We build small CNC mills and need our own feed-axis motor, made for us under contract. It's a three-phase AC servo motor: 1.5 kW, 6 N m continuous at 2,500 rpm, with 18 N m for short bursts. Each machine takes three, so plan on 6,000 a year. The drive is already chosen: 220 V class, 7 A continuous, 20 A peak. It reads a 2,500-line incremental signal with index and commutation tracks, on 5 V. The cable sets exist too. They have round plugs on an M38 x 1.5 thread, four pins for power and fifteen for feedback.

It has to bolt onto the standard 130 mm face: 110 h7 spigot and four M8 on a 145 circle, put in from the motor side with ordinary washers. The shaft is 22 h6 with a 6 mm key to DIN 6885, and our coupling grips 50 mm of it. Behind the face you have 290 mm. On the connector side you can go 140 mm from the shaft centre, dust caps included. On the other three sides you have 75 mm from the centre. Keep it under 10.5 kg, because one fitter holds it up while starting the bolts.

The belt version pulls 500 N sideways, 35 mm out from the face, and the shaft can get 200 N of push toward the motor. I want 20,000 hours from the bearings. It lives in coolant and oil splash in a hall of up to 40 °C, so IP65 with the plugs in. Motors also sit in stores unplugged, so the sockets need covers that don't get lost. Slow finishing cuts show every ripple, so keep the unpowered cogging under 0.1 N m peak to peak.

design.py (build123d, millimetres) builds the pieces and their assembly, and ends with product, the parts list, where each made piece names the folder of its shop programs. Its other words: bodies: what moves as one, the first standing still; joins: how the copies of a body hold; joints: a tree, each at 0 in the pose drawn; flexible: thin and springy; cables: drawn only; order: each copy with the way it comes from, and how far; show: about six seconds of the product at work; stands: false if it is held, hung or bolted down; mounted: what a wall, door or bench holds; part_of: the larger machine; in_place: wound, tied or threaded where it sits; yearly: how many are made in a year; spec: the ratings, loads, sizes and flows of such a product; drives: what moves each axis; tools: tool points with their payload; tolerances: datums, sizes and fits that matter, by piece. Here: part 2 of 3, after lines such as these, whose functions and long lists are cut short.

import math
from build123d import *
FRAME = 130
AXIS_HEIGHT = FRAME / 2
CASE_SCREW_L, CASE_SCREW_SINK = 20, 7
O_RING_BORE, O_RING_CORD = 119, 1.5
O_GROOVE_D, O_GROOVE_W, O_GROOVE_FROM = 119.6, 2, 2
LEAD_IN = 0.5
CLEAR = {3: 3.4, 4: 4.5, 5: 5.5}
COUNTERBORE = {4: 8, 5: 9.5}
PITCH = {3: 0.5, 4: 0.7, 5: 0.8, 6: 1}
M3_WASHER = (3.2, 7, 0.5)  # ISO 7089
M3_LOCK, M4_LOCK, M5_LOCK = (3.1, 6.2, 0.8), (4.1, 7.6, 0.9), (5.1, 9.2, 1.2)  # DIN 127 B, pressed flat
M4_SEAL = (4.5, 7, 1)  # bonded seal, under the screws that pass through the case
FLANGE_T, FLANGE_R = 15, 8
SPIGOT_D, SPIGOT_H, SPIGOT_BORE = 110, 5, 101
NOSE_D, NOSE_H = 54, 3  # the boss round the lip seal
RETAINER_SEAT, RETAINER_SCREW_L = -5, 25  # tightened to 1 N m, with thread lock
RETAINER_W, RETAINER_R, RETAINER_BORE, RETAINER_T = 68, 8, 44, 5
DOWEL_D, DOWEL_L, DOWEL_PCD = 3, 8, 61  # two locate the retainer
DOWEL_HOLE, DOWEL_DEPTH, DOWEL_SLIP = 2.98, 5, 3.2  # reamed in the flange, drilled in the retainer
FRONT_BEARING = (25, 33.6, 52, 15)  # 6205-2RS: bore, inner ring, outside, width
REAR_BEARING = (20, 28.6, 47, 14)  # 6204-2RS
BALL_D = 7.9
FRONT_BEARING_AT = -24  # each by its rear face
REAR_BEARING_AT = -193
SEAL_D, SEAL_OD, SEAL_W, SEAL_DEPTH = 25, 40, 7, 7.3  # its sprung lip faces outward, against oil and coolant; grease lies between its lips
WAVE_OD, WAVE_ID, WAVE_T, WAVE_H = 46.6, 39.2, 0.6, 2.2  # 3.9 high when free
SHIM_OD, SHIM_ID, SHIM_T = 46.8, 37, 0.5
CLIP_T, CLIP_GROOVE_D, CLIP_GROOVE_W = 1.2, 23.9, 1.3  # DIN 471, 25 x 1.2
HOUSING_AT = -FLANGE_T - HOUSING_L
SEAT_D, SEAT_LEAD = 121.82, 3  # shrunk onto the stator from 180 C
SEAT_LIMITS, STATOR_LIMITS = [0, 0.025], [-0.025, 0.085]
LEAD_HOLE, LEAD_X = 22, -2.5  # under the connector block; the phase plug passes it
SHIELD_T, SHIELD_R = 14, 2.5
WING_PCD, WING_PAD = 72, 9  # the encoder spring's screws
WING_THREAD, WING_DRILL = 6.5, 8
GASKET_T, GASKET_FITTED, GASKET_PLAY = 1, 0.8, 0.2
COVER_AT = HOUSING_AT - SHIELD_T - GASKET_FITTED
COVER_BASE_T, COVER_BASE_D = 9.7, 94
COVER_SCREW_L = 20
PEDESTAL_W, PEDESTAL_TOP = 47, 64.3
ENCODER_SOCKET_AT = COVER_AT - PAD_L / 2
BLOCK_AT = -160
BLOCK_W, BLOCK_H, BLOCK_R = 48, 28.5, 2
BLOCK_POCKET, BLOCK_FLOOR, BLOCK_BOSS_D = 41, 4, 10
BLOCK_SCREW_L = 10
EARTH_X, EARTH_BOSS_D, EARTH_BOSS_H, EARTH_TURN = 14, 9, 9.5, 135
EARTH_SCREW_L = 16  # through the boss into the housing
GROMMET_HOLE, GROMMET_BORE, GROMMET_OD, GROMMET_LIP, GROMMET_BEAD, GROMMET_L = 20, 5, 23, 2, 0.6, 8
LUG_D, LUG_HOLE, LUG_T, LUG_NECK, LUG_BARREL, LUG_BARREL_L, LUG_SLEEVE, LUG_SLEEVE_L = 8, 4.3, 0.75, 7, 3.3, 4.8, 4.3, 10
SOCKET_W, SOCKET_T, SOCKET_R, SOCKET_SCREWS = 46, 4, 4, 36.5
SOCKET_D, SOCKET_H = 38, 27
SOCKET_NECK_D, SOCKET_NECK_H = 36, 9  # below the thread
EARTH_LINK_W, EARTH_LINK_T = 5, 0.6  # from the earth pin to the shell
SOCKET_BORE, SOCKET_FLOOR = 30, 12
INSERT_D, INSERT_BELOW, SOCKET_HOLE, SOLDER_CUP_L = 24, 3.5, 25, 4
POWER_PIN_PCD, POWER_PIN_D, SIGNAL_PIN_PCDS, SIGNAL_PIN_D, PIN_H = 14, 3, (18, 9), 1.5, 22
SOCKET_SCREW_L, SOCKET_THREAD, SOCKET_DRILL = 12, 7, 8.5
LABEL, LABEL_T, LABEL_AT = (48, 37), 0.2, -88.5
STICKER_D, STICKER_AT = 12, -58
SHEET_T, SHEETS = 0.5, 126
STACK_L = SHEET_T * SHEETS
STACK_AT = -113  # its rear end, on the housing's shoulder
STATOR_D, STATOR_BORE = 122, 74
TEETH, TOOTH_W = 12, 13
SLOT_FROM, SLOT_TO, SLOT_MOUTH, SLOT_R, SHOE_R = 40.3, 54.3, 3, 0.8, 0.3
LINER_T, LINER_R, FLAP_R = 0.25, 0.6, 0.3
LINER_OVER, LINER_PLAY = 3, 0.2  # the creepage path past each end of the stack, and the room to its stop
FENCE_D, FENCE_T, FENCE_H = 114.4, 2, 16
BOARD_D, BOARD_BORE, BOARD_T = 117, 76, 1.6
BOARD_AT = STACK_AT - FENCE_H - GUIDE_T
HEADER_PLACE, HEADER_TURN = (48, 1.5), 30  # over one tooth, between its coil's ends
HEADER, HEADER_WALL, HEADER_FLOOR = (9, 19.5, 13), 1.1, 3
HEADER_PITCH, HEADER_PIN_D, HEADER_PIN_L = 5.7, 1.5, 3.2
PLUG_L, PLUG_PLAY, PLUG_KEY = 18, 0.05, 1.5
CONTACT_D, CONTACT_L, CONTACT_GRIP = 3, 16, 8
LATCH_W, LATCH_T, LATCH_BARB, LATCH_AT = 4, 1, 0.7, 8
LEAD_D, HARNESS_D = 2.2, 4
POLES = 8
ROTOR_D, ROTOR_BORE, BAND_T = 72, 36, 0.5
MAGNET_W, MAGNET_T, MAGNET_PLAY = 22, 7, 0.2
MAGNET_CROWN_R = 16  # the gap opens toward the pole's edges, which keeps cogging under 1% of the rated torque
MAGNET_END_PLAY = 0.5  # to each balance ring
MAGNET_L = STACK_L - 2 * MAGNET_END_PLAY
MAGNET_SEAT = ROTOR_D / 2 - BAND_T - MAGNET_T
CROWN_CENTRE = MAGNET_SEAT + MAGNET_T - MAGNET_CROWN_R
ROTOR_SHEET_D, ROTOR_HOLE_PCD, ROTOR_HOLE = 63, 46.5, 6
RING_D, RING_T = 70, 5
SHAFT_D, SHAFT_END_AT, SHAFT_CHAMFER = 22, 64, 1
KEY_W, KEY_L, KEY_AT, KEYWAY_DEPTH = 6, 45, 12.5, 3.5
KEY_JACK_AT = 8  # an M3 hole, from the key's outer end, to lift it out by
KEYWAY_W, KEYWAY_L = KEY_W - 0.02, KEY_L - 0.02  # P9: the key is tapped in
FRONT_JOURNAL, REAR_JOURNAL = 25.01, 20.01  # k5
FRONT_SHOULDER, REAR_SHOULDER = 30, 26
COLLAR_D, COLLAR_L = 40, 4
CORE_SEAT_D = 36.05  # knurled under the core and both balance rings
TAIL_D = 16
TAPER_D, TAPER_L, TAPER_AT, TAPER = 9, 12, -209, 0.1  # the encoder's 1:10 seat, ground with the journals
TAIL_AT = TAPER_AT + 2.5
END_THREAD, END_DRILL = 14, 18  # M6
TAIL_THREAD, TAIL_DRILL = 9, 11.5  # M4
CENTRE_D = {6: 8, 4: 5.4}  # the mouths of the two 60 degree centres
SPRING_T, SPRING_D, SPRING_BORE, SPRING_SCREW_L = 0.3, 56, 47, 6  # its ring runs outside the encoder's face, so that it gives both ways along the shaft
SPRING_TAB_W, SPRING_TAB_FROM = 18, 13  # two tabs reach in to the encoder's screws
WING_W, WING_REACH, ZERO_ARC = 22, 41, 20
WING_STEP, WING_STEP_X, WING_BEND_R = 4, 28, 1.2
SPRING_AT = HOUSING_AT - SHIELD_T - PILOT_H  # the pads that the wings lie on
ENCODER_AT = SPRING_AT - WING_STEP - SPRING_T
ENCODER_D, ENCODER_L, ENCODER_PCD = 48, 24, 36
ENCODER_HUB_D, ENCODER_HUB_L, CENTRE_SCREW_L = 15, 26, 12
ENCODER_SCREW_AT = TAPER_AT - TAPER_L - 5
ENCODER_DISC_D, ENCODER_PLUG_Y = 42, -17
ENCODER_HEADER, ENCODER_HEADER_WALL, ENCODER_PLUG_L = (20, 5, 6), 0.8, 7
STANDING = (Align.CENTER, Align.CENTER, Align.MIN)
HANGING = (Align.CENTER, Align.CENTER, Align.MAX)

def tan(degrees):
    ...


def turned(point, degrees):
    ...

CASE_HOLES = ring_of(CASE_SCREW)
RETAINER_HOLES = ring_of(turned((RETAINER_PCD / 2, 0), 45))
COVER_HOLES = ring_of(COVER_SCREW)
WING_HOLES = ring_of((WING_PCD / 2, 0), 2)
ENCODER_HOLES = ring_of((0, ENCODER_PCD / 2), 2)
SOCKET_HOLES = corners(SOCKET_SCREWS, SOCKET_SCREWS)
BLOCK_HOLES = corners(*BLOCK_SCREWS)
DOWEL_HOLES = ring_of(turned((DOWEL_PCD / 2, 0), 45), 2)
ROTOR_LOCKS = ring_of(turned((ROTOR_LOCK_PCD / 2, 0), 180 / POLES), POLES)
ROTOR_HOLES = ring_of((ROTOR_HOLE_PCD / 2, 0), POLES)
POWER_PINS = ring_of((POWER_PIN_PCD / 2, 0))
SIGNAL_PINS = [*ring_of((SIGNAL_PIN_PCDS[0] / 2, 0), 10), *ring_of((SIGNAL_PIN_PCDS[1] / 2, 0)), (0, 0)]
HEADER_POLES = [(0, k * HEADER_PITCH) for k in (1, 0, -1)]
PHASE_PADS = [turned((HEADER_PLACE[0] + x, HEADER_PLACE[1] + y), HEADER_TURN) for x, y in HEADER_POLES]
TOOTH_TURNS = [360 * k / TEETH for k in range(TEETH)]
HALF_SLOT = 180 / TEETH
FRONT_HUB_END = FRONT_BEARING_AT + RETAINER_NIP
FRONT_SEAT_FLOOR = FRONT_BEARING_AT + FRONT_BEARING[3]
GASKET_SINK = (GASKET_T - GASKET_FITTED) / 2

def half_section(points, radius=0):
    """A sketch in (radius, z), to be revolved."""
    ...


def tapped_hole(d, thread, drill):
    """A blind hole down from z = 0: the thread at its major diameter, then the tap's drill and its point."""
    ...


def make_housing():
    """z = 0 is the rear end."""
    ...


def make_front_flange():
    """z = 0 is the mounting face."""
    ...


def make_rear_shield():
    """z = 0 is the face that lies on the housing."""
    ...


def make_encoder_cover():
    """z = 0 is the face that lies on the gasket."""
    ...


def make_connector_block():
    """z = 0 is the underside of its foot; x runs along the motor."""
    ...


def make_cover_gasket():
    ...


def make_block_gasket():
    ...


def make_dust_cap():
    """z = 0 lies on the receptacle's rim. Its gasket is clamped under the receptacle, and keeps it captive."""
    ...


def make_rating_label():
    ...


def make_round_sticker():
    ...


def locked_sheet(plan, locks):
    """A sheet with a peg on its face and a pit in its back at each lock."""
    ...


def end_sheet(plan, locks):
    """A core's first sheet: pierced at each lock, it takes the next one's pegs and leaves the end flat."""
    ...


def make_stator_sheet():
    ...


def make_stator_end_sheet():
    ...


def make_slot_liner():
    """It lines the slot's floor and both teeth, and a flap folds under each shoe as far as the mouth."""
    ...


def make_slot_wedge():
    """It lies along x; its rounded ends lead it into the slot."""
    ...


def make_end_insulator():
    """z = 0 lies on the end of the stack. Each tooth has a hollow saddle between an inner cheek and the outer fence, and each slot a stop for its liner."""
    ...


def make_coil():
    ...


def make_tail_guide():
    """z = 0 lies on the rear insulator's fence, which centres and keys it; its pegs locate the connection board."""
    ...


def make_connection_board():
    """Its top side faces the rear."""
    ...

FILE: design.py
# ================================================================ the rotor

def shaft_outline():
    """(radius, z) from the output end to the encoder's end."""
    end, front, rear, core = SHAFT_D / 2, FRONT_JOURNAL / 2, REAR_JOURNAL / 2, CORE_SEAT_D / 2
    collar_at = STACK_AT + STACK_L + RING_T
    core_end, rear_at = STACK_AT - RING_T - 2, REAR_BEARING_AT + REAR_BEARING[3]
    return [
        (end - SHAFT_CHAMFER, SHAFT_END_AT), (end, SHAFT_END_AT - SHAFT_CHAMFER), (end, SPIGOT_H + 2),
        (front - 0.8, SPIGOT_H + 2), (front, SPIGOT_H - 1), (front, FRONT_BEARING_AT),
        (FRONT_SHOULDER / 2, FRONT_BEARING_AT), (FRONT_SHOULDER / 2, collar_at + COLLAR_L),
        (COLLAR_D / 2 - LEAD_IN, collar_at + COLLAR_L), (COLLAR_D / 2, collar_at + COLLAR_L - LEAD_IN), (COLLAR_D / 2, collar_at),
        (core, collar_at), (core, core_end + 1.5), (core - LEAD_IN, core_end),
        (REAR_SHOULDER / 2, core_end), (REAR_SHOULDER / 2, rear_at),
        (rear, rear_at), (rear, REAR_BEARING_AT), (rear - LEAD_IN, REAR_BEARING_AT - 1),
        (TAIL_D / 2, REAR_BEARING_AT - 1), (TAIL_D / 2, TAIL_AT),
        (TAPER_D / 2, TAIL_AT), (TAPER_D / 2, TAPER_AT), ((TAPER_D - TAPER * TAPER_L) / 2, TAPER_AT - TAPER_L)]


def make_shaft():
    """z = 0 lies in the mounting face."""
    outline = shaft_outline()
    ends = [(6, Pos(0, 0, SHAFT_END_AT), END_THREAD, END_DRILL), (4, Pos(0, 0, TAPER_AT - TAPER_L) * Rot(180, 0, 0), TAIL_THREAD, TAIL_DRILL)]
    with BuildPart() as shaft:
        revolve(half_section([(0, outline[0][1]), *outline, (0, outline[-1][1])]), Axis.Z)
        with BuildSketch(Plane.XY.offset(FRONT_SEAT_FLOOR)):
            Circle(FRONT_SHOULDER / 2)
            Circle(CLIP_GROOVE_D / 2, mode=Mode.SUBTRACT)
        extrude(amount=CLIP_GROOVE_W, mode=Mode.SUBTRACT)
        for d, place, thread, drill in ends:
            with Locations(place):
                add(tapped_hole(d, thread, drill), mode=Mode.SUBTRACT)
                Cone(0, CENTRE_D[d] / 2, CENTRE_D[d] / 2 / tan(30), align=HANGING, mode=Mode.SUBTRACT)
        with BuildSketch(Plane(origin=(0, SHAFT_D / 2, KEY_AT + KEY_L / 2), x_dir=(0, 0, 1), z_dir=(0, 1, 0))):
            SlotOverall(KEYWAY_L, KEYWAY_W)
        extrude(amount=-KEYWAY_DEPTH, mode=Mode.SUBTRACT)
    return shaft.part


def rotor_plan():
    """A flat for each magnet, with a low rib between neighbours."""
    with BuildSketch() as plan:
        Circle(ROTOR_SHEET_D / 2)
        with PolarLocations(MAGNET_SEAT, POLES):
            Rectangle(MAGNET_T, MAGNET_W + MAGNET_PLAY, align=(Align.MIN, Align.CENTER), mode=Mode.SUBTRACT)
        Circle(ROTOR_BORE / 2, mode=Mode.SUBTRACT)
        with Locations(*ROTOR_HOLES):
            Circle(ROTOR_HOLE / 2, mode=Mode.SUBTRACT)
    return plan.sketch


def make_rotor_sheet():
    return locked_sheet(rotor_plan(), ROTOR_LOCKS)


def make_rotor_end_sheet():
    return end_sheet(rotor_plan(), ROTOR_LOCKS)


def make_magnet():
    with BuildPart() as magnet:
        with BuildSketch() as section:
            with Locations((MAGNET_SEAT, 0)):
                Rectangle(2 * MAGNET_T, MAGNET_W, align=(Align.MIN, Align.CENTER))
            with Locations((CROWN_CENTRE, 0)):
                Circle(MAGNET_CROWN_R, mode=Mode.INTERSECT)
            chamfer(section.vertices().filter_by(lambda v: abs(v.Y) > 1), 0.3)
        extrude(amount=MAGNET_L)
    return magnet.part


def make_rotor_band():
    """Wound taut, it lies on each crown and runs straight to the next."""
    with BuildSketch() as crowns:
        RegularPolygon(CROWN_CENTRE, POLES)
        offset(amount=MAGNET_CROWN_R)
    with BuildPart() as band:
        with BuildSketch():
            add(crowns.sketch)
            offset(amount=BAND_T)
            add(crowns.sketch, mode=Mode.SUBTRACT)
        extrude(amount=MAGNET_L)
    return band.part


def make_balance_ring():
    with BuildPart() as ring:
        Cylinder(RING_D / 2, RING_T, align=STANDING)
        Hole(ROTOR_BORE / 2)
        chamfer(ring.edges().filter_by(GeomType.CIRCLE), LEAD_IN)
    return ring.part


def make_bearing_retainer():
    with BuildPart() as retainer:
        with BuildSketch():
            RectangleRounded(RETAINER_W, RETAINER_W, RETAINER_R)
            Circle(RETAINER_BORE / 2, mode=Mode.SUBTRACT)
            with Locations(*RETAINER_HOLES):
                Circle(4 / 2, mode=Mode.SUBTRACT)
            with Locations(*DOWEL_HOLES):
                Circle(DOWEL_SLIP / 2, mode=Mode.SUBTRACT)
        extrude(amount=RETAINER_T)
    return retainer.part


def spring_window():
    """The spring's bore, less the two tabs that lie on the encoder."""
    with BuildSketch() as window:
        Circle(SPRING_BORE / 2)
        with PolarLocations(SPRING_TAB_FROM, len(ENCODER_HOLES), 90):
            Rectangle(SPRING_BORE / 2, SPRING_TAB_W, align=(Align.MIN, Align.CENTER), mode=Mode.SUBTRACT)
        fillet(window.vertices().filter_by(lambda v: abs(v.Y) > 1), 2)
    return window.sketch


def spring_plan(spread=0):
    """The spring seen along the shaft; in the flat blank its wings lie further out by spread."""
    with BuildSketch() as wing:
        with Locations((spread, 0)):
            Circle(WING_REACH)
        Rectangle(2 * WING_REACH, WING_W, align=(Align.MIN, Align.CENTER), mode=Mode.INTERSECT)
        fillet(wing.vertices().filter_by(lambda v: v.X > 1 and abs(v.Y) > 1), 2)
        with Locations((spread, 0)):
            SlotArc(Edge.make_circle(WING_PCD / 2, start_angle=-ZERO_ARC / 2, end_angle=ZERO_ARC / 2), CLEAR[3], mode=Mode.SUBTRACT)
    with BuildSketch() as plan:
        Circle(SPRING_D / 2)
        with PolarLocations(0, 2):
            add(wing.sketch)
        fillet(plan.vertices().filter_by(lambda v: abs(math.hypot(v.X, v.Y) - SPRING_D / 2) < 0.01 and abs(abs(v.Y) - WING_W / 2) < 0.01), 1)
        add(spring_window(), mode=Mode.SUBTRACT)
        with Locations(*ENCODER_HOLES):
            Circle(CLEAR[3] / 2, mode=Mode.SUBTRACT)
    return plan.sketch


def make_encoder_spring():
    """Stiff about the shaft; the ring and its stepped wings give to run-out, end play and the case's growth, and the slots set electrical zero. z = 0 lies on the encoder."""
    mid, end = SPRING_T / 2, WING_REACH + 1
    half = [(WING_STEP_X, mid), (WING_STEP_X, mid + WING_STEP), (end, mid + WING_STEP)]
    with BuildPart() as spring:
        with BuildSketch(Plane.XZ):
            with BuildLine():
                FilletPolyline(*[(-x, z) for x, z in half[::-1]], *half, radius=WING_BEND_R + mid)
                offset(amount=mid)
            make_face()
        extrude(amount=SPRING_D, both=True)
        with BuildSketch():
            add(spring_plan())
        extrude(amount=2 * WING_STEP, both=True, mode=Mode.INTERSECT)
    return spring.part


# ================================================================ bought parts

def ball_track(bore, outside, width, d):
    with BuildPart() as track:
        with Locations((0, 0, width / 2)):
            Torus((bore + outside) / 4, d / 2)
    return track.part


def make_inner_ring(bore, ring, outside, width):
    with BuildPart() as inner:
        Cylinder(ring / 2, width, align=STANDING)
        Hole(bore / 2)
        chamfer(inner.edges().filter_by(GeomType.CIRCLE).group_by(SortBy.RADIUS)[0], 0.6)
        add(ball_track(bore, outside, width, BALL_D + 0.1), mode=Mode.SUBTRACT)
    return inner.part


def make_outer_ring(bore, ring, outside, width):
    """With the balls and both seals, which lie a little below its faces."""
    r, lip, edge = ring / 2 + 0.1, outside / 2 - 4, outside / 2
    with BuildPart() as outer:
        revolve(half_section([(r, 0.3), (lip, 0.3), (lip, 0), (edge - 0.6, 0), (edge, 0.6), (edge, width - 0.6), (edge - 0.6, width), (lip, width), (lip, width - 0.3), (r, width - 0.3)]), Axis.Z)
        add(ball_track(bore, outside, width, BALL_D))
    return outer.part


def make_lip_seal():
    """As fitted, with its lips on the shaft; z = 0 is its closed back, which faces the bearing."""
    r, h, w = SEAL_D / 2, (SEAL_OD - SEAL_D) / 2, SEAL_W
    case = [(0.93, 0), (1, 0.1), (1, 0.9), (0.93, 1), (0.76, 1), (0.72, 0.95), (0.72, 0.28)]
    lip = [(0.3, 0.28), (0.25, 0.42), (0.3, 0.56), (0.3, 0.76), (0.36, 0.8), (0.36, 0.88), (0.3, 0.95), (0.23, 0.95), (0, 0.72), (0.205, 0.28), (0.22, 0)]
    dust_lip = [(0.25, 0.02), (0.25, 0.2), (0, 0.1), (0, 0.04)]
    with BuildPart() as seal:
        with BuildSketch(Plane.XZ):
            with BuildLine():
                Polyline(*[(r + a * h, b * w) for a, b in case], *[(r + a * w, b * w) for a, b in lip], close=True)
            make_face()
            with Locations((r + 0.34 * w, 0.66 * w)):
                Circle(0.07 * w)  # the garter spring
            with BuildLine():
                Polyline(*[(r + a * w, b * w) for a, b in dust_lip], close=True)
            make_face()
        revolve(axis=Axis.Z)
    return seal.part


def make_wave_washer():
    wave = (WAVE_H - WAVE_T) / 2
    rims = [Edge.make_spline([(*turned((d / 2, 0), a), wave + wave * math.cos(math.radians(3 * a))) for a in range(0, 360, 10)], periodic=True) for d in (WAVE_ID, WAVE_OD)]
    with BuildPart() as washer:
        extrude(Face.make_surface_from_curves(*rims), amount=WAVE_T, dir=(0, 0, 1))
    return washer.part


def make_circlip():
    inner, lug, back, wide, gap, hole = CLIP_GROOVE_D / 2, 4.4, 3, 4, 4.2, 2
    across = (gap + wide) / 2
    down = math.sqrt((inner + lug - hole) ** 2 - across**2)
    with BuildPart() as clip:
        with BuildSketch() as flat:
            with Locations((0, 0.2 * back)):
                Circle(inner + 0.8 * back)
            with Locations((-across, -0.6 * inner), (across, -0.6 * inner)):
                Rectangle(wide, inner + lug, align=(Align.CENTER, Align.MAX))
            Circle(inner + lug, mode=Mode.INTERSECT)
            Circle(inner, mode=Mode.SUBTRACT)
            Rectangle(gap, inner + 2 * lug, align=(Align.CENTER, Align.MAX), mode=Mode.SUBTRACT)
            fillet(flat.vertices(), 0.15 * back)
            with Locations((-across, -down), (across, -down)):
                Circle(hole / 2, mode=Mode.SUBTRACT)
        extrude(amount=CLIP_T)
    return clip.part


def make_key():
    with BuildPart() as key:
        with BuildSketch():
            SlotOverall(KEY_L, KEY_W)
        extrude(amount=KEY_W)
        chamfer(key.faces().sort_by(Axis.Z)[0].edges() + key.faces().sort_by(Axis.Z)[-1].edges(), 0.3)
        with Locations((KEY_L / 2 - KEY_JACK_AT, 0, KEY_W)):
            Hole(3 / 2)
    return key.part


def make_o_ring():
    with BuildPart() as ring:
        Torus((O_RING_BORE + O_RING_CORD) / 2, O_RING_CORD / 2)
    return ring.part


def make_grommet():
    """A flange above the block's floor, a bead below it, and a sleeve on through the housing's wall."""
    bore, neck, flange, bead = GROMMET_BORE / 2, GROMMET_HOLE / 2, GROMMET_OD / 2, GROMMET_HOLE / 2 + GROMMET_BEAD
    with BuildPart() as grommet:
        revolve(half_section([(bore, GROMMET_LIP - LEAD_IN), (bore + LEAD_IN, GROMMET_LIP), (flange, GROMMET_LIP), (flange, 0), (neck, 0), (neck, -BLOCK_FLOOR), (bead, -BLOCK_FLOOR),
                              (neck - LEAD_IN, -BLOCK_FLOOR - 3), (neck - LEAD_IN, -GROMMET_L), (bore + LEAD_IN, -GROMMET_L), (bore, LEAD_IN - GROMMET_L)]), Axis.Z)
    return grommet.part


def make_earth_lug():
    with BuildPart() as lug:
        with BuildSketch():
            Circle(LUG_D / 2)
            Rectangle(LUG_NECK - 0.2, 0.85 * LUG_BARREL, align=(Align.MIN, Align.CENTER))
            Circle(LUG_HOLE / 2, mode=Mode.SUBTRACT)
        extrude(amount=LUG_T)
        with BuildSketch(Plane.YZ.offset(LUG_NECK - 0.8)):
            with Locations((0, LUG_BARREL / 2)):
                Circle(LUG_BARREL / 2)
                Circle(LUG_BARREL / 2 - LUG_T, mode=Mode.SUBTRACT)
        extrude(amount=LUG_BARREL_L)
    return lug.part


def make_lug_sleeve():
    with BuildPart() as sleeve:
        with BuildSketch(Plane.YZ.offset(LUG_NECK)):
            with Locations((0, LUG_BARREL / 2)):
                Circle(LUG_SLEEVE / 2)
                Circle(LUG_BARREL / 2 + 0.03, mode=Mode.SUBTRACT)
        extrude(amount=LUG_SLEEVE_L)
    return sleeve.part


def make_receptacle():
    """The shell; z = 0 is its flange's underside, which is bare."""
    neck, barrel = SOCKET_NECK_D / 2, SOCKET_D / 2
    with BuildPart() as shell:
        with BuildSketch():
            RectangleRounded(SOCKET_W, SOCKET_W, SOCKET_R)
            with Locations(*SOCKET_HOLES):
                Circle(CLEAR[3] / 2, mode=Mode.SUBTRACT)
        extrude(amount=SOCKET_T)
        fillet(shell.faces().sort_by(Axis.Z)[-1].outer_wire().edges(), 0.6)
        revolve(half_section([(0, 0), (neck, 0), (neck, SOCKET_NECK_H), (barrel, SOCKET_NECK_H + 1), (barrel, SOCKET_H - 1), (barrel - 1, SOCKET_H), (0, SOCKET_H)]), Axis.Z)
        with BuildSketch(Plane.XY.offset(SOCKET_FLOOR)):
            Circle(SOCKET_BORE / 2)
            with Locations((0, SOCKET_BORE / 2)):
                Rectangle(3, 3, mode=Mode.SUBTRACT)  # the key that turns the plug
        extrude(amount=SOCKET_H, mode=Mode.SUBTRACT)
        Hole(INSERT_D / 2)
    return shell.part


def make_insert(pins, pin_d):
    with BuildPart() as insert:
        with BuildSketch(Plane.XY.offset(-INSERT_BELOW)):
            Circle(INSERT_D / 2)
            with Locations(*pins):
                Circle(pin_d / 2, mode=Mode.SUBTRACT)
        extrude(amount=INSERT_BELOW + SOCKET_FLOOR)
    return insert.part


def make_pin(d):
    """It stands in the shell, and its solder cup hangs below the insert."""
    with BuildPart() as pin:
        with Locations((0, 0, -INSERT_BELOW - SOLDER_CUP_L)):
            Cylinder(d / 2, SOLDER_CUP_L + INSERT_BELOW + PIN_H, align=STANDING)
        chamfer(pin.edges().sort_by(Axis.Z)[-1], d / 4)
    return pin.part


def make_earth_link():
    """Part of the power receptacle: it joins the earth pin to the shell."""
    with BuildPart() as link:
        with BuildSketch():
            with Locations(POWER_PINS[3]):
                Circle(EARTH_LINK_W / 2)
                Rectangle(EARTH_LINK_W, SOCKET_BORE / 2, align=(Align.CENTER, Align.MAX))
                Circle(POWER_PIN_D / 2, mode=Mode.SUBTRACT)
            Circle(SOCKET_BORE / 2, mode=Mode.INTERSECT)
        extrude(amount=EARTH_LINK_T)
    return link.part


def keyed_outline(across, along, key):
    """A plug's section; one corner is cut off, so that it goes in one way only."""
    with BuildSketch() as outline:
        Rectangle(across, along)
        chamfer(outline.vertices().group_by(Axis.X)[-1].sort_by(Axis.Y)[-1], key)
    return outline.sketch


def make_phase_header():
    """z = 0 lies on the board; the ramp for the plug's latch faces the shaft."""
    side = -HEADER[0] / 2
    with BuildPart() as header:
        Box(*HEADER, align=STANDING)
        with BuildSketch(Plane.XY.offset(HEADER_FLOOR)):
            add(keyed_outline(HEADER[0] - 2 * HEADER_WALL, HEADER[1] - 2 * HEADER_WALL, PLUG_KEY))
        extrude(amount=HEADER[2], mode=Mode.SUBTRACT)
        with Locations(*HEADER_POLES):
            Hole(HEADER_PIN_D / 2)
        with BuildSketch(Plane.XZ):
            Polygon((side, LATCH_AT), (side, LATCH_AT + 3), (side - LATCH_BARB, LATCH_AT + 1), (side - LATCH_BARB, LATCH_AT), align=None)
        extrude(amount=LATCH_W / 2, both=True)
    return header.part


def make_header_pin():
    """Its tail is soldered into the board."""
    with BuildPart() as pin:
        with Locations((0, 0, -HEADER_PIN_L)):
            Cylinder(HEADER_PIN_D / 2, HEADER_PIN_L + HEADER_FLOOR + CONTACT_GRIP, align=STANDING)
        chamfer(pin.edges().filter_by(GeomType.CIRCLE), HEADER_PIN_D / 4)
    return pin.part


def make_phase_plug():
    """z = 0 lies on the header's floor."""
    inset, arm, catch = 2 * (HEADER_WALL + PLUG_PLAY), -HEADER[0] / 2 - LATCH_BARB - PLUG_PLAY, LATCH_AT - HEADER_FLOOR - PLUG_PLAY
    with BuildPart() as plug:
        extrude(keyed_outline(HEADER[0] - inset, HEADER[1] - inset, PLUG_KEY), amount=PLUG_L)
        with BuildSketch(Plane.XZ):
            Polygon((0, PLUG_L), (arm - LATCH_T, PLUG_L), (arm - LATCH_T, catch - 3), (arm, catch - 3), (arm + LATCH_BARB, catch - 1), (arm + LATCH_BARB, catch),
                    (arm, catch), (arm, PLUG_L - 2), (0, PLUG_L - 2), align=None)
        extrude(amount=LATCH_W / 2, both=True)
        with Locations(*HEADER_POLES):
            Hole(CONTACT_D / 2)
    return plug.part


def make_plug_contact():
    """A socket for the header's pin, crimped onto its lead."""
    with BuildPart() as contact:
        Cylinder(CONTACT_D / 2, CONTACT_L, align=STANDING)
        Cylinder(HEADER_PIN_D / 2, CONTACT_GRIP + 1, align=STANDING, mode=Mode.SUBTRACT)
    return contact.part


def make_encoder_body():
    """z = 0 is the face that carries the spring."""
    with BuildPart() as body:
        Cylinder(ENCODER_D / 2, ENCODER_L, align=HANGING)
        chamfer(body.edges().filter_by(GeomType.CIRCLE).sort_by(Axis.Z)[-1], 1)
        Hole(ENCODER_HUB_D / 2 + 0.05)
        with Locations((0, 0, -ENCODER_L)):
            Cylinder(ENCODER_DISC_D / 2 + 1, 5, align=STANDING, mode=Mode.SUBTRACT)
        with Locations(*ENCODER_HOLES):
            add(tapped_hole(3, WING_THREAD + 1, WING_DRILL + 1), mode=Mode.SUBTRACT)
    return body.part


def make_encoder_hub():
    """With its code disc; z = 0 is the mouth of the taper."""
    r, seat, disc = ENCODER_HUB_D / 2, ENCODER_SCREW_AT - TAPER_AT, ENCODER_AT - TAPER_AT - ENCODER_L + 2
    with BuildPart() as hub:
        revolve(half_section([
            (TAPER_D / 2, 0), (r, 0), (r, disc + 1), (ENCODER_DISC_D / 2, disc + 1), (ENCODER_DISC_D / 2, disc), (r, disc), (r, -ENCODER_HUB_L), (COUNTERBORE[4] / 2, -ENCODER_HUB_L),
            (COUNTERBORE[4] / 2, seat), (CLEAR[4] / 2, seat), (CLEAR[4] / 2, -TAPER_L - 1), ((TAPER_D - TAPER * (TAPER_L + 1)) / 2, -TAPER_L - 1)]), Axis.Z)
    return hub.part


def encoder_plug_outline():
    return keyed_outline(*(v - 2 * ENCODER_HEADER_WALL for v in ENCODER_HEADER[:2]), PLUG_KEY)


def make_encoder_board():
    """With its line drivers, sensor chip and header; z = 0 lies on the encoder's body."""
    with BuildPart() as board:
        Cylinder(ENCODER_D / 2, BOARD_T, align=HANGING)
        Hole(ENCODER_HUB_D / 2 + 1)
        with BuildSketch(Plane.XY.offset(-BOARD_T)):
            with PolarLocations(15, 4, 0, 180, endpoint=True):
                Rectangle(5, 10)
        extrude(amount=-1.6)
        with Locations((0, ENCODER_PLUG_Y, -BOARD_T)):
            Box(*ENCODER_HEADER, align=HANGING)
        with BuildSketch(Plane.XY.offset(-BOARD_T - ENCODER_HEADER_WALL)):
            with Locations((0, ENCODER_PLUG_Y)):
                add(encoder_plug_outline())
        extrude(amount=-ENCODER_HEADER[2], mode=Mode.SUBTRACT)
    return board.part


def make_encoder_plug():
    """z = 0 lies on the header's floor."""
    with BuildPart() as plug:
        extrude(encoder_plug_outline(), amount=-ENCODER_PLUG_L)
    return plug.part


def make_cap_screw(d, length):
    """ISO 4762."""
    head, key = {4: (7, 3), 5: (8.5, 4)}[d]
    with BuildPart() as screw:
        Cylinder(head / 2, d, align=STANDING)
        chamfer(screw.edges().sort_by(Axis.Z)[-1], 0.1 * d)
        Cylinder(d / 2, length, align=HANGING)
        chamfer(screw.edges().sort_by(Axis.Z)[0], 0.12 * d)
        with BuildSketch(Plane.XY.offset(d)):
            RegularPolygon(key / 2, 6, major_radius=False)
        extrude(amount=-0.55 * d, mode=Mode.SUBTRACT)
    return screw.part


def make_pan_screw(d, length):
    """ISO 7045, with a cross recess."""
    head, high = {3: (5.6, 2.4), 4: (8, 3.1)}[d]
    with BuildPart() as screw:
        Cylinder(head / 2, high, align=STANDING)
        fillet(screw.edges().sort_by(Axis.Z)[-1], 0.55 * high)
        Cylinder(d / 2, length, align=HANGING)
        chamfer(screw.edges().sort_by(Axis.Z)[0], 0.12 * d)
        with BuildSketch(Plane.XY.offset(high)):
            Rectangle(d, 0.22 * d)
            Rectangle(0.22 * d, d)
        extrude(amount=-0.6 * high, mode=Mode.SUBTRACT)
    return screw.part


def make_washer(bore, outside, thickness):
    with BuildPart() as washer:
        Cylinder(outside / 2, thickness, align=STANDING)
        Hole(bore / 2)
    return washer.part


def make_lock_washer(bore, outside, thickness):
    with BuildPart() as washer:
        add(make_washer(bore, outside, thickness))
        with Locations(Location((outside / 2, 0, thickness / 2), (30, 0, 0))):
            Box(outside - bore / 2, 0.3, 4 * thickness, mode=Mode.SUBTRACT)
    return washer.part


def make_dowel():
    """ISO 2338."""
    with BuildPart() as dowel:
        Cylinder(DOWEL_D / 2, DOWEL_L, align=STANDING)
        chamfer(dowel.edges().filter_by(GeomType.CIRCLE), 0.1 * DOWEL_D)
    return dowel.part


# ================================================================ assembly

def along(x, at=(0, 0), turn=0):
    """A round piece at x on the motor's axis, its z toward the shaft end."""
    return Location(Plane(origin=(x, 0, AXIS_HEIGHT), x_dir=(0, 1, 0), z_dir=(1, 0, 0))) * Pos(*at) * Rot(0, 0, turn)


def backward(x, at=(0, 0)):
    """The same, with its z toward the encoder."""
    return along(x, at) * Rot(0, 180, 0)


POWER_SEAT = Vector(BLOCK_AT, 0, FRAME + BLOCK_H + GASKET_FITTED)
ENCODER_SEAT = Vector(ENCODER_SOCKET_AT, 0, AXIS_HEIGHT + PEDESTAL_TOP + GASKET_FITTED)
SEATS = (POWER_SEAT, ENCODER_SEAT)
CASE_SCREW_PLACES = [*(along(-CASE_SCREW_SINK, at) for at in CASE_HOLES), *(backward(HOUSING_AT - SHIELD_T + CASE_SCREW_SINK, at) for at in CASE_HOLES)]
SPRING_SCREW_PLACES = [*(along(ENCODER_AT + SPRING_T, at) for at in ENCODER_HOLES), *(backward(SPRING_AT - SPRING_T - M3_WASHER[2], at) for at in WING_HOLES)]
BLOCK_SCREW_PLACES = [Pos(BLOCK_AT + x, y, FRAME + BLOCK_FLOOR) for x, y in BLOCK_HOLES]
SOCKET_SCREW_PLACES = [seat + (x, y, SOCKET_T) for seat in SEATS for x, y in SOCKET_HOLES]
EARTH_PLACE = Pos(BLOCK_AT + EARTH_X, 0, FRAME + EARTH_BOSS_H) * Rot(0, 0, EARTH_TURN)
HEADER_SEAT = along(BOARD_AT - BOARD_T, turn=HEADER_TURN) * Pos(*HEADER_PLACE) * Rot(180, 0, 0)
END_SHEET_AT = STACK_AT + STACK_L - SHEET_T
ENCODER_PLUG_AT = ENCODER_AT - ENCODER_L - BOARD_T - ENCODER_HEADER_WALL
O_RING_FROM = O_GROOVE_FROM + O_GROOVE_W / 2

if __name__ == "__main__":
    stator_sheet, rotor_sheet, liner, insulator, coil = make_stator_sheet(), make_rotor_sheet(), make_slot_liner(), make_end_insulator(), make_coil()
    magnet, balance_ring, o_ring, cap = make_magnet(), make_balance_ring(), make_o_ring(), make_dust_cap()
    case_screw, retainer_screw, block_screw = make_cap_screw(5, CASE_SCREW_L), make_cap_screw(4, RETAINER_SCREW_L), make_cap_screw(4, BLOCK_SCREW_L)
    cover_screw, socket_screw, spring_screw = make_pan_screw(4, COVER_SCREW_L), make_pan_screw(3, SOCKET_SCREW_L), make_pan_screw(3, SPRING_SCREW_L)
    shell, power_pin, signal_pin = make_receptacle(), make_pin(POWER_PIN_D), make_pin(SIGNAL_PIN_D)
    header_pin, contact = make_header_pin(), make_plug_contact()
    washer, bonded_seal, dowel, wedge = make_washer(*M3_WASHER), make_washer(*M4_SEAL), make_dowel(), make_slot_wedge()
    lock_3, lock_4, lock_5 = make_lock_washer(*M3_LOCK), make_lock_washer(*M4_LOCK), make_lock_washer(*M5_LOCK)
    assembly = Compound(children=[
        along(HOUSING_AT) * make_housing(),  # Housing-1
        along(0) * make_front_flange(),  # Front flange-1
        along(HOUSING_AT) * make_rear_shield(),  # Rear shield-1
        along(COVER_AT) * make_encoder_cover(),  # Encoder cover-1
        along(COVER_AT - GASKET_SINK) * make_cover_gasket(),  # Cover gasket-1
        *[along(x) * o_ring for x in (-FLANGE_T - O_RING_FROM, HOUSING_AT + O_RING_FROM)],  # O-ring
        *[place * lock_5 for place in CASE_SCREW_PLACES],  # Lock washer M5

        *[place * Pos(0, 0, M5_LOCK[2]) * case_screw for place in CASE_SCREW_PLACES],  # Case screw
        *[backward(COVER_AT - COVER_BASE_T, at) * lock_4 for at in COVER_HOLES],  # Lock washer M4
        *[backward(COVER_AT - COVER_BASE_T - M4_LOCK[2], at) * cover_screw for at in COVER_HOLES],  # Cover screw
        along(END_SHEET_AT) * make_stator_end_sheet(),  # Stator end sheet-1
        *[along(END_SHEET_AT - k * SHEET_T) * stator_sheet for k in range(1, SHEETS)],  # Stator sheet
        *[along(STACK_AT - LINER_OVER, turn=a + HALF_SLOT) * liner for a in TOOTH_TURNS],  # Slot liner
        *[along(STACK_AT + STACK_L / 2, turn=a + HALF_SLOT) * Pos(SLOT_FROM + LINER_T, 0) * Rot(0, 90, 0) * wedge for a in TOOTH_TURNS],  # Slot wedge
        along(STACK_AT + STACK_L) * insulator,  # End insulator-1
        backward(STACK_AT) * insulator,  # End insulator-2
        *[along(STACK_AT, turn=a) * coil for a in TOOTH_TURNS],  # Coil
        backward(STACK_AT - FENCE_H) * make_tail_guide(),  # Tail guide-1
        backward(BOARD_AT) * make_connection_board(),  # Connection board-1
        HEADER_SEAT * make_phase_header(),  # Phase header-1
        *[HEADER_SEAT * Pos(*at) * header_pin for at in HEADER_POLES],  # Header pin
        HEADER_SEAT * Pos(0, 0, HEADER_FLOOR) * make_phase_plug(),  # Phase plug-1
        *[HEADER_SEAT * Pos(*at, HEADER_FLOOR) * contact for at in HEADER_POLES],  # Plug contact
        along(0) * make_shaft(),  # Shaft-1
        Pos(KEY_AT + KEY_L / 2, 0, AXIS_HEIGHT + SHAFT_D / 2 - KEYWAY_DEPTH) * make_key(),  # Key-1
        *[along(x) * balance_ring for x in (STACK_AT + STACK_L, STACK_AT - RING_T)],  # Balance ring
        along(END_SHEET_AT) * make_rotor_end_sheet(),  # Rotor end sheet-1
        *[along(END_SHEET_AT - k * SHEET_T) * rotor_sheet for k in range(1, SHEETS)],  # Rotor sheet
        *[along(STACK_AT + MAGNET_END_PLAY, turn=360 * k / POLES) * magnet for k in range(POLES)],  # Magnet
        along(STACK_AT + MAGNET_END_PLAY) * make_rotor_band(),  # Rotor band-1
        along(FRONT_BEARING_AT) * make_inner_ring(*FRONT_BEARING),  # Front bearing inner-1
        along(FRONT_BEARING_AT) * make_outer_ring(*FRONT_BEARING),  # Front bearing outer-1
        along(REAR_BEARING_AT) * make_inner_ring(*REAR_BEARING),  # Rear bearing inner-1
        along(REAR_BEARING_AT) * make_outer_ring(*REAR_BEARING),  # Rear bearing outer-1
        along(FRONT_SEAT_FLOOR) * make_circlip(),  # Circlip-1
        along(FRONT_BEARING_AT - RETAINER_T) * make_bearing_retainer(),  # Bearing retainer-1
        *[backward(FRONT_HUB_END + DOWEL_DEPTH - 1, at) * dowel for at in DOWEL_HOLES],  # Retainer dowel
        *[along(RETAINER_SEAT, at) * bonded_seal for at in RETAINER_HOLES],  # Bonded seal
        *[along(RETAINER_SEAT + M4_SEAL[2], at) * retainer_screw for at in RETAINER_HOLES],  # Retainer screw
        along(NOSE_H - SEAL_DEPTH) * make_lip_seal(),  # Lip seal-1
        along(REAR_BEARING_AT - WAVE_H) * make_wave_washer(),  # Wave washer-1
        along(REAR_BEARING_AT - WAVE_H - SHIM_T) * make_washer(SHIM_ID, SHIM_OD, SHIM_T),  # Shim-1
        along(ENCODER_AT) * make_encoder_spring(),  # Encoder spring-1
        along(ENCODER_AT) * make_encoder_body(),  # Encoder body-1
        along(TAPER_AT) * make_encoder_hub(),  # Encoder hub-1
        along(ENCODER_AT - ENCODER_L) * make_encoder_board(),  # Encoder board-1
        along(ENCODER_PLUG_AT, (0, ENCODER_PLUG_Y)) * make_encoder_plug(),  # Encoder plug-1
        backward(ENCODER_SCREW_AT) * lock_4,  # Lock washer M4-5
        backward(ENCODER_SCREW_AT - M4_LOCK[2]) * make_cap_screw(4, CENTRE_SCREW_L),  # Centre screw-1
        *[backward(SPRING_AT - SPRING_T, at) * washer for at in WING_HOLES],  # Washer
        *[place * lock_3 for place in SPRING_SCREW_PLACES],  # Lock washer M3
        *[place * Pos(0, 0, M3_LOCK[2]) * spring_screw for place in SPRING_SCREW_PLACES],  # Spring screw
        Pos(BLOCK_AT, 0, FRAME - GASKET_SINK) * make_block_gasket(),  # Block gasket-1
        Pos(BLOCK_AT, 0, FRAME) * make_connector_block(),  # Connector block-1
        Pos(BLOCK_AT + LEAD_X, 0, FRAME + BLOCK_FLOOR) * make_grommet(),  # Grommet-1
        *[place * lock_4 for place in BLOCK_SCREW_PLACES],  # Lock washer M4
        *[place * Pos(0, 0, M4_LOCK[2]) * block_screw for place in BLOCK_SCREW_PLACES],  # Block screw
        EARTH_PLACE * make_earth_lug(),  # Earth lug-1
        EARTH_PLACE * make_lug_sleeve(),  # Lug sleeve-1
        EARTH_PLACE * Pos(0, 0, LUG_T) * lock_4,  # Lock washer M4-10
        EARTH_PLACE * Pos(0, 0, LUG_T + M4_LOCK[2]) * make_pan_screw(4, EARTH_SCREW_L),  # Earth screw-1
        Pos(POWER_SEAT) * shell,  # Power receptacle-1
        Pos(POWER_SEAT) * make_insert(POWER_PINS, POWER_PIN_D),  # Power insert-1
        *[Pos(POWER_SEAT + at) * power_pin for at in POWER_PINS],  # Power pin
        Pos(POWER_SEAT) * Pos(0, 0, SOCKET_FLOOR) * make_earth_link(),  # Earth link-1
        Pos(ENCODER_SEAT) * shell,  # Encoder receptacle-1
        Pos(ENCODER_SEAT) * make_insert(SIGNAL_PINS, SIGNAL_PIN_D),  # Signal insert-1
        *[Pos(ENCODER_SEAT + at) * signal_pin for at in SIGNAL_PINS],  # Signal pin
        *[Pos(place) * washer for place in SOCKET_SCREW_PLACES],  # Washer
        *[Pos(place) * Pos(0, 0, M3_WASHER[2]) * lock_3 for place in SOCKET_SCREW_PLACES],  # Lock washer M3
        *[Pos(place) * Pos(0, 0, M3_WASHER[2] + M3_LOCK[2]) * socket_screw for place in SOCKET_SCREW_PLACES],  # Receptacle screw
        *[Pos(seat) * Pos(0, 0, SOCKET_H) * cap for seat in SEATS],  # Dust cap
        Pos(LABEL_AT, 0, FRAME) * make_rating_label(),  # Rating label-1
        Pos(STICKER_AT, 0, FRAME) * make_round_sticker(),  # Round sticker-1
    ])


def copies(name, first, last=None):
    """Name-1 to Name-first, or Name-first to Name-last."""
    return [f"{name}-{k}" for k in (range(first, last + 1) if last else range(1, first + 1))]


def put(names, way, travel):
    return {"put": [names] if isinstance(names, str) else names, "from": way, "travel": travel}


def stacked(core, sheets):
    """The stamping die presses each sheet onto the last, and gives the core as one."""
    return {"group": core, "steps": [{"put": sheets[:1]}, *[put(sheet, REAR, 2) for sheet in sheets[1:]]]}


def wired(name, receptacle, cap):
    """A receptacle as it leaves the bench: the cap's gasket has gone over its leads and under its flange, and the cap round the loop onto its barrel."""
    return {"group": name, "steps": [{"put": receptacle}, {"put": [cap], "in_place": "opened"}]}


def on_case(x, y, z, way):
    return ["case", [x, y, z], list(way)]


def phase_lead(pin, pad, finish):
    """From a pin's solder cup down through the grommet, and along the housing's wall to its place in the phase plug.
    The leads lie side by side in the grommet; its grip and the plug's latch hold them clear of the shaft."""
    x, y = turned((LEAD_D * 0.6, 0), 90 - 120 * PHASE_PADS.index(pad))
    return {"d": LEAD_D, "finish": finish, "through": [
        on_case(BLOCK_AT + pin[0], pin[1], CUPS_Z, DOWN), on_case(BLOCK_AT + LEAD_X + x, y, FRAME + BLOCK_FLOOR + GROMMET_LIP, DOWN),
        on_case(BLOCK_AT + LEAD_X + x, y, FRAME + BLOCK_FLOOR - GROMMET_L, DOWN),
        on_case(PLUG_END - 14 + 2 * x, pad[0] - 19, AXIS_HEIGHT + pad[1] + 10, (0, 1, -0.7)),
        on_case(PLUG_END, pad[0], AXIS_HEIGHT + pad[1], FRONT), on_case(PLUG_END + PLUG_L - CONTACT_L, pad[0], AXIS_HEIGHT + pad[1], FRONT)]}


FRONT, REAR, UP, DOWN = [1, 0, 0], [-1, 0, 0], [0, 0, 1], [0, 0, -1]
CUPS_Z = POWER_SEAT.Z - INSERT_BELOW - SOLDER_CUP_L
LUG_END = (EARTH_PLACE * Pos(LUG_NECK + LUG_BARREL_L - 0.8, 0, LUG_BARREL / 2)).position
SLEEVE_END = (EARTH_PLACE * Pos(LUG_NECK + LUG_SLEEVE_L, 0, LUG_BARREL / 2)).position
LUG_WAY = (*turned((1, 0), EARTH_TURN), 0)
PLUG_END = BOARD_AT - BOARD_T - HEADER_FLOOR - PLUG_L
HARNESS_END = ENCODER_PLUG_AT - ENCODER_PLUG_L
ENCODER = "optical servo encoder 48 mm, 2500 lines with index and UVW tracks, 5 V 0.2 A, taper hub 9"
POWER_SOCKET = "circular receptacle M38 x 1.5, flange 46 with holes 36.5 apart, 4 pins, earth pin linked to the shell, keyed, sealed, 500 V 25 A"
SIGNAL_SOCKET = "circular receptacle M38 x 1.5, flange 46 with holes 36.5 apart, 15 pins, keyed, sealed, 250 V 5 A"
PHASE_HEADER = f"keyed board header, 3 poles, pitch {HEADER_PITCH}, 600 V 23 A"
PHASE_PLUG = f"keyed latching crimp plug, 3 poles, pitch {HEADER_PITCH}, 600 V 23 A"
EARTH_LUG = "crimp ring terminal M4, red, 0.5-1.5 mm2"
STATOR_SHEETS, ROTOR_SHEETS = ([f"{core} end sheet-1", *copies(f"{core} sheet", SHEETS - 1)] for core in ("Stator", "Rotor"))  # from front to rear
COILS, MAGNETS = copies("Coil", TEETH), copies("Magnet", POLES)
HEADER_PINS, PLUG_CONTACTS = copies("Header pin", len(HEADER_POLES)), copies("Plug contact", len(HEADER_POLES))
PAINT = "#161616 paint"

product = {
    "name": "Three-phase AC servo motor, 130 mm frame, 1.5 kW, 6 N m, 220 V",
    "yearly": 6000,
    "pieces": {
        "Housing": {"folder": "housing", "material": "aluminium 6063-T6", "finish": PAINT},
        "Front flange": {"folder": "front_flange", "material": "aluminium A356", "finish": PAINT},
        "Rear shield": {"folder": "rear_shield", "material": "aluminium A356", "finish": PAINT},
        "Encoder cover": {"folder": "encoder_cover", "material": "aluminium A380", "finish": PAINT},
        "Connector block": {"folder": "connector_block", "material": "aluminium A380", "finish": PAINT},
        "Shaft": {"folder": "shaft", "material": "steel C45", "finish": "bright steel"},
        "Stator sheet": {"folder": "stator_sheet", "material": "electrical steel M400-50A", "finish": "steel"},
        "Stator end sheet": {"folder": "stator_end_sheet", "material": "electrical steel M400-50A", "finish": "steel"},
        "Rotor sheet": {"folder": "rotor_sheet", "material": "electrical steel M400-50A", "finish": "steel"},
        "Rotor end sheet": {"folder": "rotor_end_sheet", "material": "electrical steel M400-50A", "finish": "steel"},
        "Slot liner": {"folder": "slot_liner", "material": "PET", "finish": "white plastic"},
        "Slot wedge": {"folder": "slot_wedge", "material": "PET", "finish": "white plastic"},
        "End insulator": {"folder": "end_insulator", "material": "PA6-GF30 V0", "finish": "#cdbb7a plastic"},
        "Tail guide": {"folder": "tail_guide", "material": "PA6-GF30 V0", "finish": "#cdbb7a plastic"},
        "Coil": {"folder": "coil", "material": "copper", "finish": "copper", "flexible": True},  # enamelled wire, pliable only while it is wound and rigid once varnished
        "Connection board": {"folder": "connection_board", "material": "FR4", "finish": "green plastic"},
        "Balance ring": {"folder": "balance_ring", "material": "aluminium 6061-T6", "finish": "aluminium"},
        "Bearing retainer": {"folder": "bearing_retainer", "material": "structural steel S355", "finish": "zinc steel"},
        "Encoder spring": {"folder": "encoder_spring", "material": "stainless spring steel 301", "finish": "stainless steel", "flexible": True},  # a torque arm, fitted without preload
        "Cover gasket": {"folder": "cover_gasket", "material": "rubber NBR", "finish": "black rubber"},
        "Block gasket": {"folder": "block_gasket", "material": "rubber NBR", "finish": "black rubber"},
        "Dust cap": {"folder": "dust_cap", "material": "rubber NBR", "finish": "black rubber"},
        "Rating label": {"folder": "rating_label", "material": "PET", "finish": "white plastic"},
        "Round sticker": {"folder": "round_sticker", "material": "PET", "finish": "white plastic"},
        "Magnet": {"bought": f"sintered NdFeB N38SH loaf magnet {MAGNET_L:g} x {MAGNET_W} x {MAGNET_T}, crown R{MAGNET_CROWN_R}, nickel plated", "material": "neodymium", "finish": "nickel", "grams": 58},
        "Rotor band": {"bought": "glass-fibre banding tape with epoxy resin, class F", "material": "glass fibre and epoxy", "finish": "#b9bfa6 plastic", "grams": 13},
        "Front bearing inner": {"bought": "BEARING 6205", "grams": 36},
        "Front bearing outer": {"bought": "BEARING 6205", "grams": 92},  # with balls, cage and seals as one ring
        "Rear bearing inner": {"bought": "BEARING 6204", "grams": 30},
        "Rear bearing outer": {"bought": "BEARING 6204", "grams": 76},  # likewise
        "Lip seal": {"bought": "rotary shaft seal 25 x 40 x 7, type AS, nbr", "material": "rubber", "finish": "black rubber", "grams": 11.8},  # steel case and garter spring as one with the rubber
        "O-ring": {"bought": "ORING 119x1.5"},
        "Wave washer": {"bought": "wave spring washer for bearing 6204, 46.6 x 39.2 x 0.6, 90 N", "material": "spring steel", "finish": "bright steel", "grams": 2.3, "flexible": True},
        "Shim": {"bought": "shim ring DIN 988 37 x 47 x 0.5", "material": "spring steel", "finish": "bright steel", "grams": 2.5},
        "Circlip": {"bought": "shaft circlip DIN 471 25 x 1.2, groove 23.9 x 1.3", "material": "spring steel", "finish": "blackened spring steel", "grams": 1.8},
        "Key": {"bought": "parallel key DIN6885 A 6 x 6 x 45, steel C45, with M3 jacking hole", "material": "steel C45", "finish": "bright steel", "grams": 12},
        "Encoder body": {"bought": ENCODER, "material": "aluminium", "finish": "aluminium", "grams": 75,
                         "threads": [{"male": False, "d": 3, "pitch": PITCH[3], "from": [x, y, 0], "to": [x, y, -WING_THREAD - 1]} for x, y in ENCODER_HOLES]},
        "Encoder hub": {"bought": ENCODER, "material": "stainless steel", "finish": "stainless steel", "grams": 28},
        "Encoder board": {"bought": ENCODER, "material": "FR4", "finish": "green plastic", "grams": 8},
        "Power receptacle": {"bought": POWER_SOCKET, "material": "aluminium", "finish": PAINT, "grams": 47},  # both barrels are drawn plain
        "Power insert": {"bought": POWER_SOCKET, "material": "bakelite", "finish": "black plastic", "grams": 9},
        "Power pin": {"bought": POWER_SOCKET, "material": "brass", "finish": "gold", "grams": 1.8},
        "Earth link": {"bought": POWER_SOCKET, "material": "brass", "finish": "tin", "grams": 0.2},
        "Phase header": {"bought": PHASE_HEADER, "material": "PA6-GF30 V0", "finish": "white plastic", "grams": 1.5},
        "Header pin": {"bought": PHASE_HEADER, "material": "brass", "finish": "tin", "grams": 0.2},
        "Phase plug": {"bought": PHASE_PLUG, "material": "PA6", "finish": "white plastic", "grams": 2},
        "Plug contact": {"bought": PHASE_PLUG, "material": "brass", "finish": "tin", "grams": 0.8},
        "Encoder plug": {"bought": "keyed crimp plug, 15 poles, friction lock, 50 V 1 A", "material": "PA6", "finish": "white plastic", "grams": 0.6},  # with its contacts as one
        "Encoder receptacle": {"bought": SIGNAL_SOCKET, "material": "aluminium", "finish": PAINT, "grams": 47},
        "Signal insert": {"bought": SIGNAL_SOCKET, "material": "bakelite", "finish": "black plastic", "grams": 9},
        "Signal pin": {"bought": SIGNAL_SOCKET, "material": "brass", "finish": "gold", "grams": 0.44},
        "Grommet": {"bought": f"push-in rubber cable grommet for a {GROMMET_HOLE} mm hole, bore {GROMMET_BORE}, {BLOCK_FLOOR} mm panel", "material": "rubber", "finish": "black rubber", "grams": 3.6},
        "Earth lug": {"bought": EARTH_LUG, "material": "copper, tinned", "finish": "tin", "grams": 0.56},
        "Lug sleeve": {"bought": EARTH_LUG, "material": "pvc", "finish": "red plastic", "grams": 0.08},
        "Case screw": {"bought": f"ISO4762 M5x{CASE_SCREW_L}", "finish": "zinc steel"},
        "Retainer screw": {"bought": f"ISO4762 M4x{RETAINER_SCREW_L}", "finish": "zinc steel"},
        "Block screw": {"bought": f"ISO4762 M4x{BLOCK_SCREW_L}", "finish": "zinc steel"},
        "Centre screw": {"bought": f"ISO4762 M4x{CENTRE_SCREW_L}"},
        "Cover screw": {"bought": f"ISO7045 M4x{COVER_SCREW_L}", "finish": "zinc steel"},
        "Earth screw": {"bought": f"ISO7045 M4x{EARTH_SCREW_L}", "finish": "zinc steel"},
        "Receptacle screw": {"bought": f"ISO7045 M3x{SOCKET_SCREW_L}", "finish": "zinc steel"},
        "Spring screw": {"bought": f"ISO7045 M3x{SPRING_SCREW_L}", "finish": "zinc steel"},
        "Washer": {"bought": "ISO7089 M3", "finish": "zinc steel"},
        "Lock washer M3": {"bought": "spring lock washer M3, DIN 127 B, 3.1 x 6.2 x 0.8", "material": "zinc steel", "finish": "zinc steel", "grams": 0.11},
        "Lock washer M4": {"bought": "spring lock washer M4, DIN 127 B, 4.1 x 7.6 x 0.9", "material": "zinc steel", "finish": "zinc steel", "grams": 0.19},
        "Lock washer M5": {"bought": "spring lock washer M5, DIN 127 B, 5.1 x 9.2 x 1.2", "material": "zinc steel", "finish": "zinc steel", "grams": 0.36},
        "Bonded seal": {"bought": "bonded seal M4, 4.5 x 7 x 1, nitrile", "material": "zinc steel", "finish": "zinc steel", "grams": 0.13},  # a steel ring with a rubber lip in its bore
        "Retainer dowel": {"bought": f"ISO2338 {DOWEL_D}x{DOWEL_L}"},
    },
    "tolerances": {
        "Housing": {"features": [{"at": [SEAT_D / 2, 0, STACK_AT - HOUSING_AT + STACK_L / 2], "size": SEAT_LIMITS}]},
        **{sheet: {"features": [{"at": [STATOR_D / 2, 0, SHEET_T / 2], "size": STATOR_LIMITS}]} for sheet in ("Stator sheet", "Stator end sheet")},
    },
    "bodies": {
        "case": ["Housing-1"],
        "rotor": ["Shaft-1", "Key-1", *ROTOR_SHEETS, *MAGNETS, "Rotor band-1", *copies("Balance ring", 2),
                  "Front bearing inner-1", "Rear bearing inner-1", "Circlip-1", "Encoder hub-1", "Lock washer M4-5", "Centre screw-1"],
    },
    "joins": [
        *[[a, b, "press"] for core in (STATOR_SHEETS, ROTOR_SHEETS) for a, b in zip(core, core[1:])],  # each sheet's pegs in the pits of the next
        *[[sheet, "Housing-1", "press"] for sheet in STATOR_SHEETS],  # the shrink fit
        *[[dowel, "Front flange-1", "press"] for dowel in copies("Retainer dowel", len(DOWEL_HOLES))],
        *[[piece, "Shaft-1", "press"] for piece in (*ROTOR_SHEETS, *copies("Balance ring", 2), "Front bearing inner-1", "Rear bearing inner-1", "Key-1")],
        # once it is wound and soldered, the stator is dipped in varnish and baked, which bonds these
        ["End insulator-1", STATOR_SHEETS[0], "glue"], ["End insulator-2", STATOR_SHEETS[-1], "glue"],
        *[[liner, "End insulator-2", "glue"] for liner in copies("Slot liner", TEETH)],
        *[[wedge, liner, "glue"] for wedge, liner in zip(copies("Slot wedge", TEETH), copies("Slot liner", TEETH))],
        *[[coil, liner, "glue"] for coil, liner in zip(COILS, copies("Slot liner", TEETH))],
        ["Tail guide-1", "End insulator-2", "glue"], ["Connection board-1", "Tail guide-1", "glue"],
        *[[piece, "Connection board-1", "solder"] for piece in (*COILS, *HEADER_PINS)],
        ["Phase plug-1", "Phase header-1", "snap"], ["Encoder plug-1", "Encoder board-1", "press"],
        *[[magnet, sheet, "glue"] for magnet in MAGNETS for sheet in (ROTOR_SHEETS[1], ROTOR_SHEETS[-2])],  # bonded along the whole core
        *[["Rotor band-1", magnet, "glue"] for magnet in MAGNETS],
        ["Circlip-1", "Shaft-1", "snap"], ["Lip seal-1", "Front flange-1", "press"], ["Grommet-1", "Connector block-1", "snap"],
        ["Dust cap-1", "Power receptacle-1", "press"], ["Dust cap-2", "Encoder receptacle-1", "press"],
        ["Rating label-1", "Housing-1", "glue"], ["Round sticker-1", "Housing-1", "glue"],
    ],
    "joints": [{"name": "shaft", "type": "hinge", "on": "case", "moves": "rotor", "at": [FRONT_BEARING_AT + FRONT_BEARING[3] / 2, 0, AXIS_HEIGHT], "axis": FRONT}],
    "drives": [{"joint": "shaft", "by": ["Coil-1", "Magnet-1"], "rated": 6, "peak": 18, "speed": 2500 * 6, "brake": False}],  # all twelve coils and eight magnets
    "tools": [{"on": "Shaft-1", "at": [KEY_AT + KEY_L / 2, 0, AXIS_HEIGHT], "payload_kg": 50}],
    # Supplies, all from the drive outside, which also has the fuses, the overload trip, the contactor and the stop circuit:
    #   U, V, W  220 V class, 6 A rated and 18 A peak: power receptacle, three leads of 1.5 mm2, phase plug and header, connection board, twelve coils in star
    #   earth    power receptacle's pin, linked to its shell; one lead of 1.5 mm2, ring terminal and a screw of its own into the housing
    #   5 V      0.2 A: encoder receptacle, harness, plug, encoder; A, B, Z, U, V and W return as pairs in the same harness
    # Both receptacles are wired to their plugs on the bench, so that nothing is soldered on the motor.
    # There is no brake and no fan.
    "cables": [
        phase_lead(POWER_PINS[1], PHASE_PADS[0], "red plastic"),
        phase_lead(POWER_PINS[0], PHASE_PADS[1], "yellow plastic"),
        phase_lead(POWER_PINS[2], PHASE_PADS[2], "blue plastic"),
        {"d": LEAD_D, "finish": "green plastic", "through": [
            on_case(*LUG_END, LUG_WAY), on_case(*SLEEVE_END, LUG_WAY), on_case(BLOCK_AT - 12, 14, FRAME + 11.5, (-1, -0.6, -0.2)),
            on_case(BLOCK_AT - 16, -4, FRAME + 10, (0.6, -1, 0.3)), on_case(BLOCK_AT, POWER_PINS[3][1], CUPS_Z, (0.5, 0.5, 1))]},
        {"d": HARNESS_D, "finish": "black rubber", "through": [
            on_case(HARNESS_END, 0, AXIS_HEIGHT + ENCODER_PLUG_Y, REAR), on_case(HARNESS_END - 8.5, 3.5, AXIS_HEIGHT + ENCODER_PLUG_Y, (-1, 1, 0)),
            on_case(HARNESS_END - 12, 14, AXIS_HEIGHT + ENCODER_PLUG_Y, (0, 1, 0)), on_case(HARNESS_END - 12, 32, AXIS_HEIGHT + 1, UP),
            on_case(HARNESS_END - 5, 19, AXIS_HEIGHT + 23, (0.6, -0.9, 0.7)),
            on_case(ENCODER_SOCKET_AT, 0, ENCODER_SEAT.Z - INSERT_BELOW - SOLDER_CUP_L, UP)]},  # its loop lets the cover come off before it is unplugged
    ],
    "order": [
        put("Housing-1", UP, 0),
        {"group": "stator", "steps": [
            stacked("stator core", STATOR_SHEETS),
            {"put": ["@stator core"]},
            put("End insulator-2", REAR, 10),
            put(copies("Slot liner", TEETH), FRONT, 75),
            put("End insulator-1", FRONT, 10),
            *[{"put": [coil], "in_place": "wound"} for coil in COILS],
            put(copies("Slot wedge", TEETH), FRONT, 90),
            {"group": "board", "steps": [{"put": ["Connection board-1"]}, put(["Phase header-1", *HEADER_PINS], REAR, 10), put("Tail guide-1", FRONT, 10)]},
            put("@board", REAR, 15)]},
        put("@stator", FRONT, 140),
        put("Block gasket-1", UP, 10),
        put("Connector block-1", UP, 15),
        put(copies("Lock washer M4", 6, 9), UP, 30),
        put(copies("Block screw", 4), UP, 40),
        wired("power", ["Power receptacle-1", "Power insert-1", "Earth link-1", *copies("Power pin", len(POWER_PINS))], "Dust cap-1"),
        put("Grommet-1", UP, 35),  # it sits on the leads, and follows the phase plug into the floor
        put(["Earth lug-1", "Lug sleeve-1"], UP, 25),
        put("Lock washer M4-10", UP, 25),
        put("Earth screw-1", UP, 40),
        put("@power", UP, 15),  # while its leads are drawn down through the grommet
        put(copies("Washer", 3, 6), UP, 30),
        put(copies("Lock washer M3", 5, 8), UP, 30),
        put(copies("Receptacle screw", 4), UP, 40),
        put(["Phase plug-1", *PLUG_CONTACTS], REAR, 60),  # by hand or gripper, through the housing's open rear end
